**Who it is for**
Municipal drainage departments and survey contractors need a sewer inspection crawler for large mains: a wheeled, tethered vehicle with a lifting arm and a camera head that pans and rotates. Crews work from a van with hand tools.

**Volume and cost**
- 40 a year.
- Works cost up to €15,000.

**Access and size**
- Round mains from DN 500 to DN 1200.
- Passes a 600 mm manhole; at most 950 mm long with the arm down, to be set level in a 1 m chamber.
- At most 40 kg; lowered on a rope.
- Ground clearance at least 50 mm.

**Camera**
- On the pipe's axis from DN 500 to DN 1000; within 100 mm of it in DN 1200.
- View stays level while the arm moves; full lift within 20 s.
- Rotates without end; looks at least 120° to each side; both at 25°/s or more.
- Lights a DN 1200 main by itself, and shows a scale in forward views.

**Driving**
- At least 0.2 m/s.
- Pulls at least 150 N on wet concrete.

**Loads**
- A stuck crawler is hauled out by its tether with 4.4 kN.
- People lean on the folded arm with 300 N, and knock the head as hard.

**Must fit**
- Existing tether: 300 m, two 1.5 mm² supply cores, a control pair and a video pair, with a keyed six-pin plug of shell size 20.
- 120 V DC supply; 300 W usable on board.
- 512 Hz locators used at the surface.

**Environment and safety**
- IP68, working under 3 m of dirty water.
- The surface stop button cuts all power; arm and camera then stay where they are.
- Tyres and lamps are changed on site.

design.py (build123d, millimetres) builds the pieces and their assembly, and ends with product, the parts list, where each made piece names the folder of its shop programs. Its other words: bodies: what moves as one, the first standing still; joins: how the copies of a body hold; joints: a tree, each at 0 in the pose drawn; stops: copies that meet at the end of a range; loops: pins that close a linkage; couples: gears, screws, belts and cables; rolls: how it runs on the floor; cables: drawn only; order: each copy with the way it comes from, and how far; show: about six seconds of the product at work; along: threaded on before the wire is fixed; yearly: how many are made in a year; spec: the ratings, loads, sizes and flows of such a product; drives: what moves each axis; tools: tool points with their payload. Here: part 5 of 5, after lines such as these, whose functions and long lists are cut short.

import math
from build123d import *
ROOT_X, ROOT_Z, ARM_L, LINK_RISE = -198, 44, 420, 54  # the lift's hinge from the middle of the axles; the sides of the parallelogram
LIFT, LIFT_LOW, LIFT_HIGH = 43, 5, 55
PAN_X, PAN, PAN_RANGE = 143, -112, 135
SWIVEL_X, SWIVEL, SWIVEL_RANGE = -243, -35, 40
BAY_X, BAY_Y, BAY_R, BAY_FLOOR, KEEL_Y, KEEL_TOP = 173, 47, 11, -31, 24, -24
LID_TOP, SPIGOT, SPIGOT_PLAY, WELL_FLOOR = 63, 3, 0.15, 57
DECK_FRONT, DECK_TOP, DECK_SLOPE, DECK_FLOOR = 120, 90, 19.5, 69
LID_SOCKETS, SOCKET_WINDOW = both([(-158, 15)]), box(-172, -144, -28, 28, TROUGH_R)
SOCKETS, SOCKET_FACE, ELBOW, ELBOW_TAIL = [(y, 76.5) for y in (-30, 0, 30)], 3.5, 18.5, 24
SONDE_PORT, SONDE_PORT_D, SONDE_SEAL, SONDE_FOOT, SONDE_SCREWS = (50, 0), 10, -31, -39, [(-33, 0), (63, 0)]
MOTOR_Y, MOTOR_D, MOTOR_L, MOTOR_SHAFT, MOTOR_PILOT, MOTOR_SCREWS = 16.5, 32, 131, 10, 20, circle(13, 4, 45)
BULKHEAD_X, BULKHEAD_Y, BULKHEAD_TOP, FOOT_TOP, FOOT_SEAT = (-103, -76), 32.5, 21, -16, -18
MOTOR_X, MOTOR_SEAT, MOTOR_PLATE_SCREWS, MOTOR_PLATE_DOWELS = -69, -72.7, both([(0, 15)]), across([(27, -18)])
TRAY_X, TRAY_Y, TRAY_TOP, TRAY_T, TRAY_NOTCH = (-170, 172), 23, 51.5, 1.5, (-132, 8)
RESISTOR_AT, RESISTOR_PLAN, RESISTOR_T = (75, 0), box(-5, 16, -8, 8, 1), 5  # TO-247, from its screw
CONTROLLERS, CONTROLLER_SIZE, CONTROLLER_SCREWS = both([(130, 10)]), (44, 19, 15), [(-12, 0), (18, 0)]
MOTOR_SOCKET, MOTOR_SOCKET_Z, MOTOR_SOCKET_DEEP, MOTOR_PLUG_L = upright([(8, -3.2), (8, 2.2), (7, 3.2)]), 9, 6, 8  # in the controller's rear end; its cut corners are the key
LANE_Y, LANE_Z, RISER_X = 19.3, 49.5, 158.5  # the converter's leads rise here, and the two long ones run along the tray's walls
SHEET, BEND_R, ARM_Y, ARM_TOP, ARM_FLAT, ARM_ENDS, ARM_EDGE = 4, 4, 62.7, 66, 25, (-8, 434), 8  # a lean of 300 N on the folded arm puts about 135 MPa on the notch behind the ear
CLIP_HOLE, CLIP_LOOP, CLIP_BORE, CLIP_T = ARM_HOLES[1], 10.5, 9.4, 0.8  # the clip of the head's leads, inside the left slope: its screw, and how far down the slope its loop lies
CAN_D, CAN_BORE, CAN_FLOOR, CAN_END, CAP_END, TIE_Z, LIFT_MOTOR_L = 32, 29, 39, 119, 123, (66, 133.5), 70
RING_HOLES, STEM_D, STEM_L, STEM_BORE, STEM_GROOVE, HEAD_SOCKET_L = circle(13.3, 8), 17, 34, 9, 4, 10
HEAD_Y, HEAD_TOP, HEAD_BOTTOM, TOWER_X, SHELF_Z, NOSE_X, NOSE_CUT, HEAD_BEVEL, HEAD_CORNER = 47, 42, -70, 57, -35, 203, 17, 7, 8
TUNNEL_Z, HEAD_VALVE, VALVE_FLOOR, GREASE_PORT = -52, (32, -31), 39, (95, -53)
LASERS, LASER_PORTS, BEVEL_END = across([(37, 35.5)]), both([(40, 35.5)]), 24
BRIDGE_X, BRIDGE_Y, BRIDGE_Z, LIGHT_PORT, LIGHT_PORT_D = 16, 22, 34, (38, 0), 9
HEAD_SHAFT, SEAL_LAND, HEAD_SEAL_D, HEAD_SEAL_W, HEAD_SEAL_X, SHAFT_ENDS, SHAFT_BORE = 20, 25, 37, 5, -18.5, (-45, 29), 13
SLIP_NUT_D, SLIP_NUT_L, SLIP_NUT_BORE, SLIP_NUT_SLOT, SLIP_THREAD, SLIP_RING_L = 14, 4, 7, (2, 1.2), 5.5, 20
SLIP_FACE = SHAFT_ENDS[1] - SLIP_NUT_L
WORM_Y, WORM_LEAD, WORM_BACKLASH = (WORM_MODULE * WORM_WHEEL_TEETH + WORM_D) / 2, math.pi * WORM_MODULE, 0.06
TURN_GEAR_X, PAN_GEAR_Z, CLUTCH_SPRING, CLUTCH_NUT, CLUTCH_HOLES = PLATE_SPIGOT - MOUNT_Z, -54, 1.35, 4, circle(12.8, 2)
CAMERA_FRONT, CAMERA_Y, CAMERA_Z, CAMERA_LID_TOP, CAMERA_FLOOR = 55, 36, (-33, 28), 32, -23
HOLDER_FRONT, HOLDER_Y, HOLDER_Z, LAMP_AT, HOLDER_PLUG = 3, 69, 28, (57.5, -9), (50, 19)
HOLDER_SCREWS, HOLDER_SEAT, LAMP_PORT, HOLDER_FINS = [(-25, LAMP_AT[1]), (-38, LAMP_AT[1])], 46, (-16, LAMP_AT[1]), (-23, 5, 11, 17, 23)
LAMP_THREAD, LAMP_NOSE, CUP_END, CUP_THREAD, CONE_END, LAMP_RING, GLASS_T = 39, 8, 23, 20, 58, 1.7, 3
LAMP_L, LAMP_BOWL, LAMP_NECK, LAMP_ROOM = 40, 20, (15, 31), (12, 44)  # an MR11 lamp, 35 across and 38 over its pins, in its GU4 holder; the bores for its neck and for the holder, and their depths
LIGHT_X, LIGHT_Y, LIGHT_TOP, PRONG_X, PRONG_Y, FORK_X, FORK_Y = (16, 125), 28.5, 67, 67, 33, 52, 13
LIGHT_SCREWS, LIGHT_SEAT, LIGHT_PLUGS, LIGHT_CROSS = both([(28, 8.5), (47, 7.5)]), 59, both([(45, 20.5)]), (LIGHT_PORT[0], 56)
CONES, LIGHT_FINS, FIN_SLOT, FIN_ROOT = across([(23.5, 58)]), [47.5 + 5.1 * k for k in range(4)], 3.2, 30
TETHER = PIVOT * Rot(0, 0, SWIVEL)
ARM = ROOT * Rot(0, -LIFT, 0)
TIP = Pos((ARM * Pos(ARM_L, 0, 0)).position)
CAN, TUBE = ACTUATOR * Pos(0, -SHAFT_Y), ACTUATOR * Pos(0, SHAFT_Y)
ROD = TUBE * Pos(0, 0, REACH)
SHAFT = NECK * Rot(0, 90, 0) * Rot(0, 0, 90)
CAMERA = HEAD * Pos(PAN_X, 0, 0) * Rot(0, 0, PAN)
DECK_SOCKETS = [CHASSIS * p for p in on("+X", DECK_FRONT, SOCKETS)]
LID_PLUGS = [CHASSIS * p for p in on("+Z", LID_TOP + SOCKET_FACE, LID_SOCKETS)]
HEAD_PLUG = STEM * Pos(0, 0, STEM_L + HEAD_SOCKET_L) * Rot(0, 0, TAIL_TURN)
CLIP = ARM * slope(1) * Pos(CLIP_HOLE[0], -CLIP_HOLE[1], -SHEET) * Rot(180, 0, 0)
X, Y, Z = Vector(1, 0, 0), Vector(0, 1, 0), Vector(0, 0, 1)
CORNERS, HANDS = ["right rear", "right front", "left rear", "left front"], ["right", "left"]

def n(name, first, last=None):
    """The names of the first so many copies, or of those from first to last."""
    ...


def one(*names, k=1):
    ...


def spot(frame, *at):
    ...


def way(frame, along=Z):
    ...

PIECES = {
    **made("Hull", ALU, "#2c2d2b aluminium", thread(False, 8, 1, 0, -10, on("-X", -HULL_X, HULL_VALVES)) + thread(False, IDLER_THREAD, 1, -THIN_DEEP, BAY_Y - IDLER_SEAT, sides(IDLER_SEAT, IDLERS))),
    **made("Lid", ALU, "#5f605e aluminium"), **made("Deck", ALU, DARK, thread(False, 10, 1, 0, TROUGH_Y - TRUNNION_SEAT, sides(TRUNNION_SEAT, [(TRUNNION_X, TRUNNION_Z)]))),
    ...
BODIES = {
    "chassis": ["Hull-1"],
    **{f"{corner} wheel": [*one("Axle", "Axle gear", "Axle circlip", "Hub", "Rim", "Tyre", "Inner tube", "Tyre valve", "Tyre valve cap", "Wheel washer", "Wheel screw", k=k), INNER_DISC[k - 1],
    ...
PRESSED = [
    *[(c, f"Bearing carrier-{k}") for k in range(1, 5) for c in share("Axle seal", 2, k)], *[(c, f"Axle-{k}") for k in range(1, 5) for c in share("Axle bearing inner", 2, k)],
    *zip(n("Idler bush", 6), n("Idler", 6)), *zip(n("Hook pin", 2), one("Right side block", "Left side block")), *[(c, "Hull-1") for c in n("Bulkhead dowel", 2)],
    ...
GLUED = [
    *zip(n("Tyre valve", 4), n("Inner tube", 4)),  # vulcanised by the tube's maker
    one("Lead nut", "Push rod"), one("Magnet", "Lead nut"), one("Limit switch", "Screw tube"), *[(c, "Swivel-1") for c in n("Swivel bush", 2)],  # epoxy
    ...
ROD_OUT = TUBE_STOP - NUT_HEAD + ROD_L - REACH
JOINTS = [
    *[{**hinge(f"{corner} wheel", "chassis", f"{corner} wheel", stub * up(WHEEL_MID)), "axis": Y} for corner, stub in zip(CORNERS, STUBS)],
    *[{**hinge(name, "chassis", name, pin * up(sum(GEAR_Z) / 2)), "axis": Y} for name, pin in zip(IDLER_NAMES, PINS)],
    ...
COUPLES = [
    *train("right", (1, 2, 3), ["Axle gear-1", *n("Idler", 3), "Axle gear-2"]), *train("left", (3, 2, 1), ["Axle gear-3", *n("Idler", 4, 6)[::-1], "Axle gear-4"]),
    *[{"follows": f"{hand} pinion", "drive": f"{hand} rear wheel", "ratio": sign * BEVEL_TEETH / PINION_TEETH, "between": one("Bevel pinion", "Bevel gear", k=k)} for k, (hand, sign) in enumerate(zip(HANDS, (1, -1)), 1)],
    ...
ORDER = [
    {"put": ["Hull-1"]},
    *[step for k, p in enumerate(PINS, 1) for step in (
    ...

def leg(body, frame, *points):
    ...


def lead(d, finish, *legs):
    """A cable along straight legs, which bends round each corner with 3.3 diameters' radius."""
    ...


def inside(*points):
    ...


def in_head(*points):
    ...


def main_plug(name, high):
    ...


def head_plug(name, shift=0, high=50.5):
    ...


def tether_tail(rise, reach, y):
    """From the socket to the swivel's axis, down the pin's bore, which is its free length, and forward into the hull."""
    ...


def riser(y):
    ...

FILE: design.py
def deck_tail(name, socket, down, lane, turn_x, back):
    """Down through the lid's window, aft along the tray and forward again: a service loop, with which the lid lifts 120."""
    y, z = SOCKETS[socket]
    return lead(2.5, "red plastic", inside((DECK_FRONT - 11, y, z), (97, y, z), (97, down, 64), (97, down, 51), (72, lane, 51), (turn_x, lane, 51), (turn_x, back, 45.5), (-10, back, 45.5)), main_plug(name, 45.5)[::-1])


def lid_tail(name, socket, d, high):
    """From a lid socket forward along the tray and back: its service loop."""
    x, y = LID_SOCKETS[socket]
    side = math.copysign(1, y)
    return lead(d, "red plastic", inside((x, y, LID_TOP - 11), (x, y, high), (-120, y, high), (-85, -side, high), (-50, -side, high), (-50, side * 16, high)), main_plug(name, high)[::-1])


def into_camera(y, dz):
    return [*in_head((56, y, TUNNEL_Z + dz), (92, y, TUNNEL_Z + dz), (112, y, -64.3), (PAN_X, y, -64.3)), *leg("camera", CAMERA, (0, 0, -21))]


COIL_FOOT, COIL_HEAD, COIL_R, COIL_TURNS = Vector(150, 12, 226), Vector(70, 6, 378), 8.5, 5.5  # between its plug and the clip each lead is 470 long, over a span of 355 at full lift
SLACK_BOW = (38, 10)  # beyond the clip the leads bow out, along the arm and down its slope; the folding arm takes up this slack


def coiled_lead(k):
    """One of the two coiled leads, which wind side by side from their plugs up to the arm; from the clip there they run inside the channel to the head's plug, clear of the hull at every lift."""
    socket, coil, stretch = DECK_SOCKETS[k + 1], Plane(COIL_FOOT, x_dir=Y.cross(COIL_HEAD - COIL_FOOT), z_dir=COIL_HEAD - COIL_FOOT).location, (COIL_HEAD - COIL_FOOT).length
    through = [["chassis", spot(socket, 0, 0, 40), X], ["chassis", spot(socket, 0, 0, 55) + Vector(0, 4 - 8 * k, 15), Z]]
    for step in range(1, round(4 * COIL_TURNS) + 1):
        turn = coil * Pos(0, 0, step * stretch / 4 / COIL_TURNS) * Rot(0, 0, 90 * step - 90 + 75 * k)
        through.append(["chassis" if step < 2 * COIL_TURNS else "arm", spot(turn, COIL_R, 0, 0), way(turn, (0, 2 * math.pi * COIL_R * COIL_TURNS, stretch)).normalized()])
    end = lead(4.5, "black plastic", leg("arm", CLIP, *[(along, 4.6 * k - 2.3 - CLIP_LOOP - down, CLIP_BORE / 2 + CLIP_T) for along, down in ((-8, 0), (10, 0), SLACK_BOW)]),
               leg("tip", HEAD_PLUG, *[(along, 2.4 - 4.8 * k, ELBOW) for along in (ELBOW_TAIL + 10, ELBOW_TAIL - 3)]))
    return {**end, "through": through + end["through"]}


def beside_can(*points):
    """Places (from the axis, along it) on the side of the can where the limit switch's lead is tied."""
    return leg("actuator", CAN * Rot(0, 0, 225), *[(r, 0, z) for r, z in points])


# Every axis runs only while its lever on the surface unit is held.
# Supply: the surface unit puts 120 V DC, 4 A on the tether, floating and watched for leakage; its latching stop button cuts that supply, and with it every drive. Their bus going silent stops them too.
# 120 V, 4 A: tether socket -> fused converter (tail 3 x 0.75 mm2; the third core bonds the socket's shell to the hull). At the converter's full load of 333 W, 300 m of 2 x 1.5 mm2 (7 ohm) carry 3.5 A and leave it 96 V.
# Control pair: tether socket -> surge diodes -> the main board's isolated RS-485 port. Video pair: the head's balanced driver -> surge diodes -> tether socket, with nothing in series; the surface unit's receiver floats.
# 24 V, 12.5 A: converter -> each drive controller (2.5 A, limited to 4 A) -> its brushless motor, with Hall sensors and encoder in the same lead and plug. Shorted windings are the brake.
# 24 V, 4 A: converter -> main board (fuse 5 A slow) -> H-bridge -> lift motor and encoder (first blue lead); -> fuse 0.25 A -> sonde; -> fuse 1 A -> spare socket;
#   -> fuse 3 A -> first coiled lead, slip ring, head board.
# Hauled back by its tether, the crawler's motors feed the 24 V rail: from 27 V the main board's chopper, which lives on that rail alone, switches in the brake resistor. It takes 3.3 A; the tyres slip at 2.8.
# 5 V, 0.5 A: main board's regulator -> processor, pressure and tilt sensors, limit switches (second blue lead), and two CAN buses, each with its own controller and transceiver: one to the drive controllers,
#   which never leaves the hull, and one to the head and the spare socket. That bus and video: second coiled lead. A fault in the head leaves the lift, the drives and the sonde working.
# Head board: 24 V -> two H-bridges -> rotation and pan motors with encoders; a fuse of 1.5 A for each pair and a dimmer -> four lamps, 1.7 A, turned down when the pressure sensor reads 55 C; 12 V -> zoom camera;
#   5 V -> processor, lasers, balanced video driver, and the head's own pressure and tilt sensors. The tilt sensor gives the rotation's true angle after a power cut or a slip of the clutch; the pan is zeroed on its stop.
# The screw and the worms need no brakes.
CONTROLLER_TOP, MOTOR_LEAD_Z = BULKHEAD_TOP + TRAY_T + CONTROLLER_SIZE[2], BULKHEAD_TOP + TRAY_T + MOTOR_SOCKET_Z
CABLES = [
    lead(3.4, "orange plastic", tether_tail(2, 1.5, -1.3), inside((-146, -4, LANE_Z), (-125, -LANE_Y, LANE_Z), (130, -LANE_Y, LANE_Z)), riser(-14.5)[::-1]),
    lead(2.2, "grey plastic", tether_tail(-2, -1.6, 1.9), inside((-142, 1.9, 42)), main_plug("tether", 42)[::-1]),
    lead(3.5, "red plastic", riser(14.5), inside((130, LANE_Y, LANE_Z), (75, LANE_Y, LANE_Z)), main_plug("supply", LANE_Z)[::-1]),
    *[lead(3.5, "red plastic", riser(y / 2), inside((x + 5, y / 2, LANE_Z), (x + 5, y / 2, CONTROLLER_TOP))) for x, y in CONTROLLERS],
    *[lead(5, "black plastic", inside((MOTOR_X + MOTOR_L, y, -9), (80, y, -9), (80, y, MOTOR_LEAD_Z), (x - CONTROLLER_SIZE[0] / 2 - MOTOR_PLUG_L, y, MOTOR_LEAD_Z))) for x, y in CONTROLLERS],
    lead(2.2, "violet plastic", main_plug("bus", 46.5), inside((123, -6, 46.5), (123, -6, CONTROLLER_TOP))),
    lead(2.2, "violet plastic", inside((128, -10, CONTROLLER_TOP), (128, -10, 46), (128, 10, 46), (128, 10, CONTROLLER_TOP))),
    lead(2.5, "white plastic", main_plug("brake", 43), inside((88, 0, 43), (88, 0, KEEL_TOP + RESISTOR_T))),
    lead(2, "grey plastic", main_plug("sonde", 42), inside((77, -3.5, 42), (77, -3.5, 15), (66, 0, 5), (66, 0, -14), (*SONDE_PORT, -14), (*SONDE_PORT, SONDE_SEAL + 3.5))),
    deck_tail("spare", 0, -15.5, -15.5, -40, 13), deck_tail("head power", 1, 0, -12.5, -37, 10), deck_tail("head data", 2, 13, -9.5, -34, 7),
    lid_tail("lift", 0, 2.5, 42.9), lid_tail("limits", 1, 2, 45.4),
    lead(4.5, "#1f78d6 plastic", leg("chassis", LID_PLUGS[0], (ELBOW_TAIL - 3, 0, ELBOW), (ELBOW_TAIL + 16, 0, ELBOW)), leg("actuator", CAN, (0, 0, 188), (0, 0, CAN_FLOOR + LIFT_MOTOR_L))),
    lead(4.5, "#1f78d6 plastic", leg("chassis", LID_PLUGS[1], (ELBOW_TAIL - 3, 0, ELBOW), (ELBOW_TAIL + 16, 0, ELBOW)), beside_can((7, 180), (7, 138), (18.6, 125), (18.4, 112), (18.4, 58)),
         leg("actuator", CAN, (-19, 0, 46), (-17, 14, 46), (-13, 21, 46))),
    coiled_lead(0), coiled_lead(1),
    lead(5, "grey plastic", leg("tip", SHAFT, (0, 0, SHAFT_ENDS[0] - STEM_L + 7), (0, 0, SLIP_FACE - SLIP_RING_L))),
    lead(1.9, "red plastic", in_head((SLIP_FACE + 6, 0, 0), (50.5, 0, 0)), head_plug("slip ring")[::-1]),
    *[lead(1.8, "grey plastic", head_plug("turn", -s, 49 + s), in_head((49 + s, 33 + s, -40), (36, 32.5 + s, -52), (27, 32 + s, -54))) for s in (-1, 1)],  # motor and encoder
    *[lead(1.8, "grey plastic", head_plug("pan", s, 47 + s), in_head((47 + s, 2.6, TUNNEL_Z + 1.2 * s), (86, 2.6, TUNNEL_Z + 1.2 * s), (88, WORM_Y - 8, PAN_GEAR_Z + 1.2 * s))) for s in (-1, 1)],
    lead(2, "black plastic", head_plug("camera", 4)[:1], into_camera(0, 0), leg("camera", CAMERA, (12, 0, -21), (18, 0, -18))),
    *[lead(1.4, "white plastic", head_plug("lamps", s, 49), in_head((49, -1.5 + s, TUNNEL_Z - 2.5 * s)), into_camera(-1.5 + s, -2.5 * s)[1:],
           leg("camera", CAMERA, (LAMP_PORT[0], s * 21.5, -21), (LAMP_PORT[0], s * 21.5, LAMP_AT[1]), (LAMP_PORT[0], s * (LAMP_AT[0] - 4), LAMP_AT[1]), (HOLDER_FRONT + CUP_END - LAMP_L, s * LAMP_AT[0], LAMP_AT[1]))) for s in (-1, 1)],
    *[lead(1.4, "white plastic", head_plug("light", s, 50.8), in_head((39.5, s, 26.3), (LIGHT_PORT[0], s, LIGHT_CROSS[1]), (LIGHT_PORT[0] + 0.5, y - s, z - 1), (LIGHT_X[1] + CONE_END - LAMP_L, y, z))) for s, (y, z) in zip((-1, 1), CONES)],
    *[lead(1, "red plastic", head_plug("lasers", s), in_head((48, s * 33, 8), (x, y, 16), (x, y, z), (TOWER_X - 6, *at))) for s, (x, y), at in zip((-1, 1), LASER_PORTS, LASERS) for z in at[1:]],
]

product = {
    "name": "Sewer inspection crawler with lift arm and pan-and-rotate camera",
    "yearly": 40,
    "pieces": PIECES,
    "bodies": BODIES,
    "joins": [*[[*pair, "press"] for pair in PRESSED], *[[*pair, "glue"] for pair in GLUED], *[[c, "Arm channel-1", "weld"] for c in one("Arm lug") + n("Rest post", 2)],  # the welds are TIG
              [*one("Cable tie", "Motor can"), "tie"], [*one("Gland tie", "Can gland"), "tie"]],
    "joints": JOINTS,
    "stops": [*[{"joint": "swivel", "at": s * SWIVEL_RANGE - SWIVEL, "between": one("Swivel", "Rear block")} for s in (-1, 1)],
              {"joint": "lift", "at": LIFT_LOW - LIFT, "between": one("Rest buffer", "Deck")}, {"joint": "push rod", "at": ROD_OUT, "between": one("Lead nut", "Screw tube")}],
    "loops": [{"between": ["link", "tip"], "at": spot(TIP, 0, 0, LINK_RISE), "axis": Y}, {"between": ["push rod", "arm"], "at": spot(ROD), "axis": Y}],
    "couples": COUPLES,
    "rolls": {"along": X, "wheels": [[f"{corner} wheel", f"Tyre-{k}"] for k, corner in enumerate(CORNERS, 1)]},
    "drives": [
        *[{"joint": f"{hand} rear wheel", "by": one("Drive motor", "Drive motor shaft", k=k), "rated": 14, "peak": 22, "speed": 126} for k, hand in enumerate(HANDS, 1)],
        {"joint": "lift", "by": one("Lift motor", "Lift motor shaft"), "rated": 45, "peak": 65, "speed": 3.3},  # 1.05 kN on the screw, at its shortest lever of 44 mm
        {"joint": "head rotation", "by": one("Head motor", "Head motor shaft"), "rated": 2.5, "peak": 3, "speed": 30},  # 8 mN m x 23 x 44 x 0.36; the clutch slips at 3.2
        {"joint": "camera pan", "by": one("Head motor", "Head motor shaft", k=2), "rated": 1, "peak": 2, "speed": 30},  # the same drive, held lower by the controller
    ],
    "tools": [{"on": "Camera housing-1", "at": spot(CAMERA, CAMERA_FRONT, 0, 0), "payload_kg": 0}],  # the head and its light are the load
    "cables": CABLES,
    "order": ORDER,
    "show": [{"light": True, "seconds": 0.3}, {"move": {"roll": 250, "camera pan": -PAN, "lift": LIFT_LOW - LIFT + 5}, "seconds": 2}, {"move": {"lift": 0, "camera pan": 90 - PAN}, "seconds": 1.5},
             {"move": {"head rotation": 360}, "seconds": 2.2}, {"move": {"roll": 0, "camera pan": 0}, "seconds": 1.5}],
    "spec": {"grams": 30000, "volts": 120, "watts": 300, "ip": 68,
             "loads": [{"on": "Tether socket-1", "newtons": 4400, "way": way(TETHER, -X)}, {"on": "Arm channel-1", "newtons": 300, "way": -Z, "at": spot(ARM, 340, 0, ARM_TOP)}]},
}
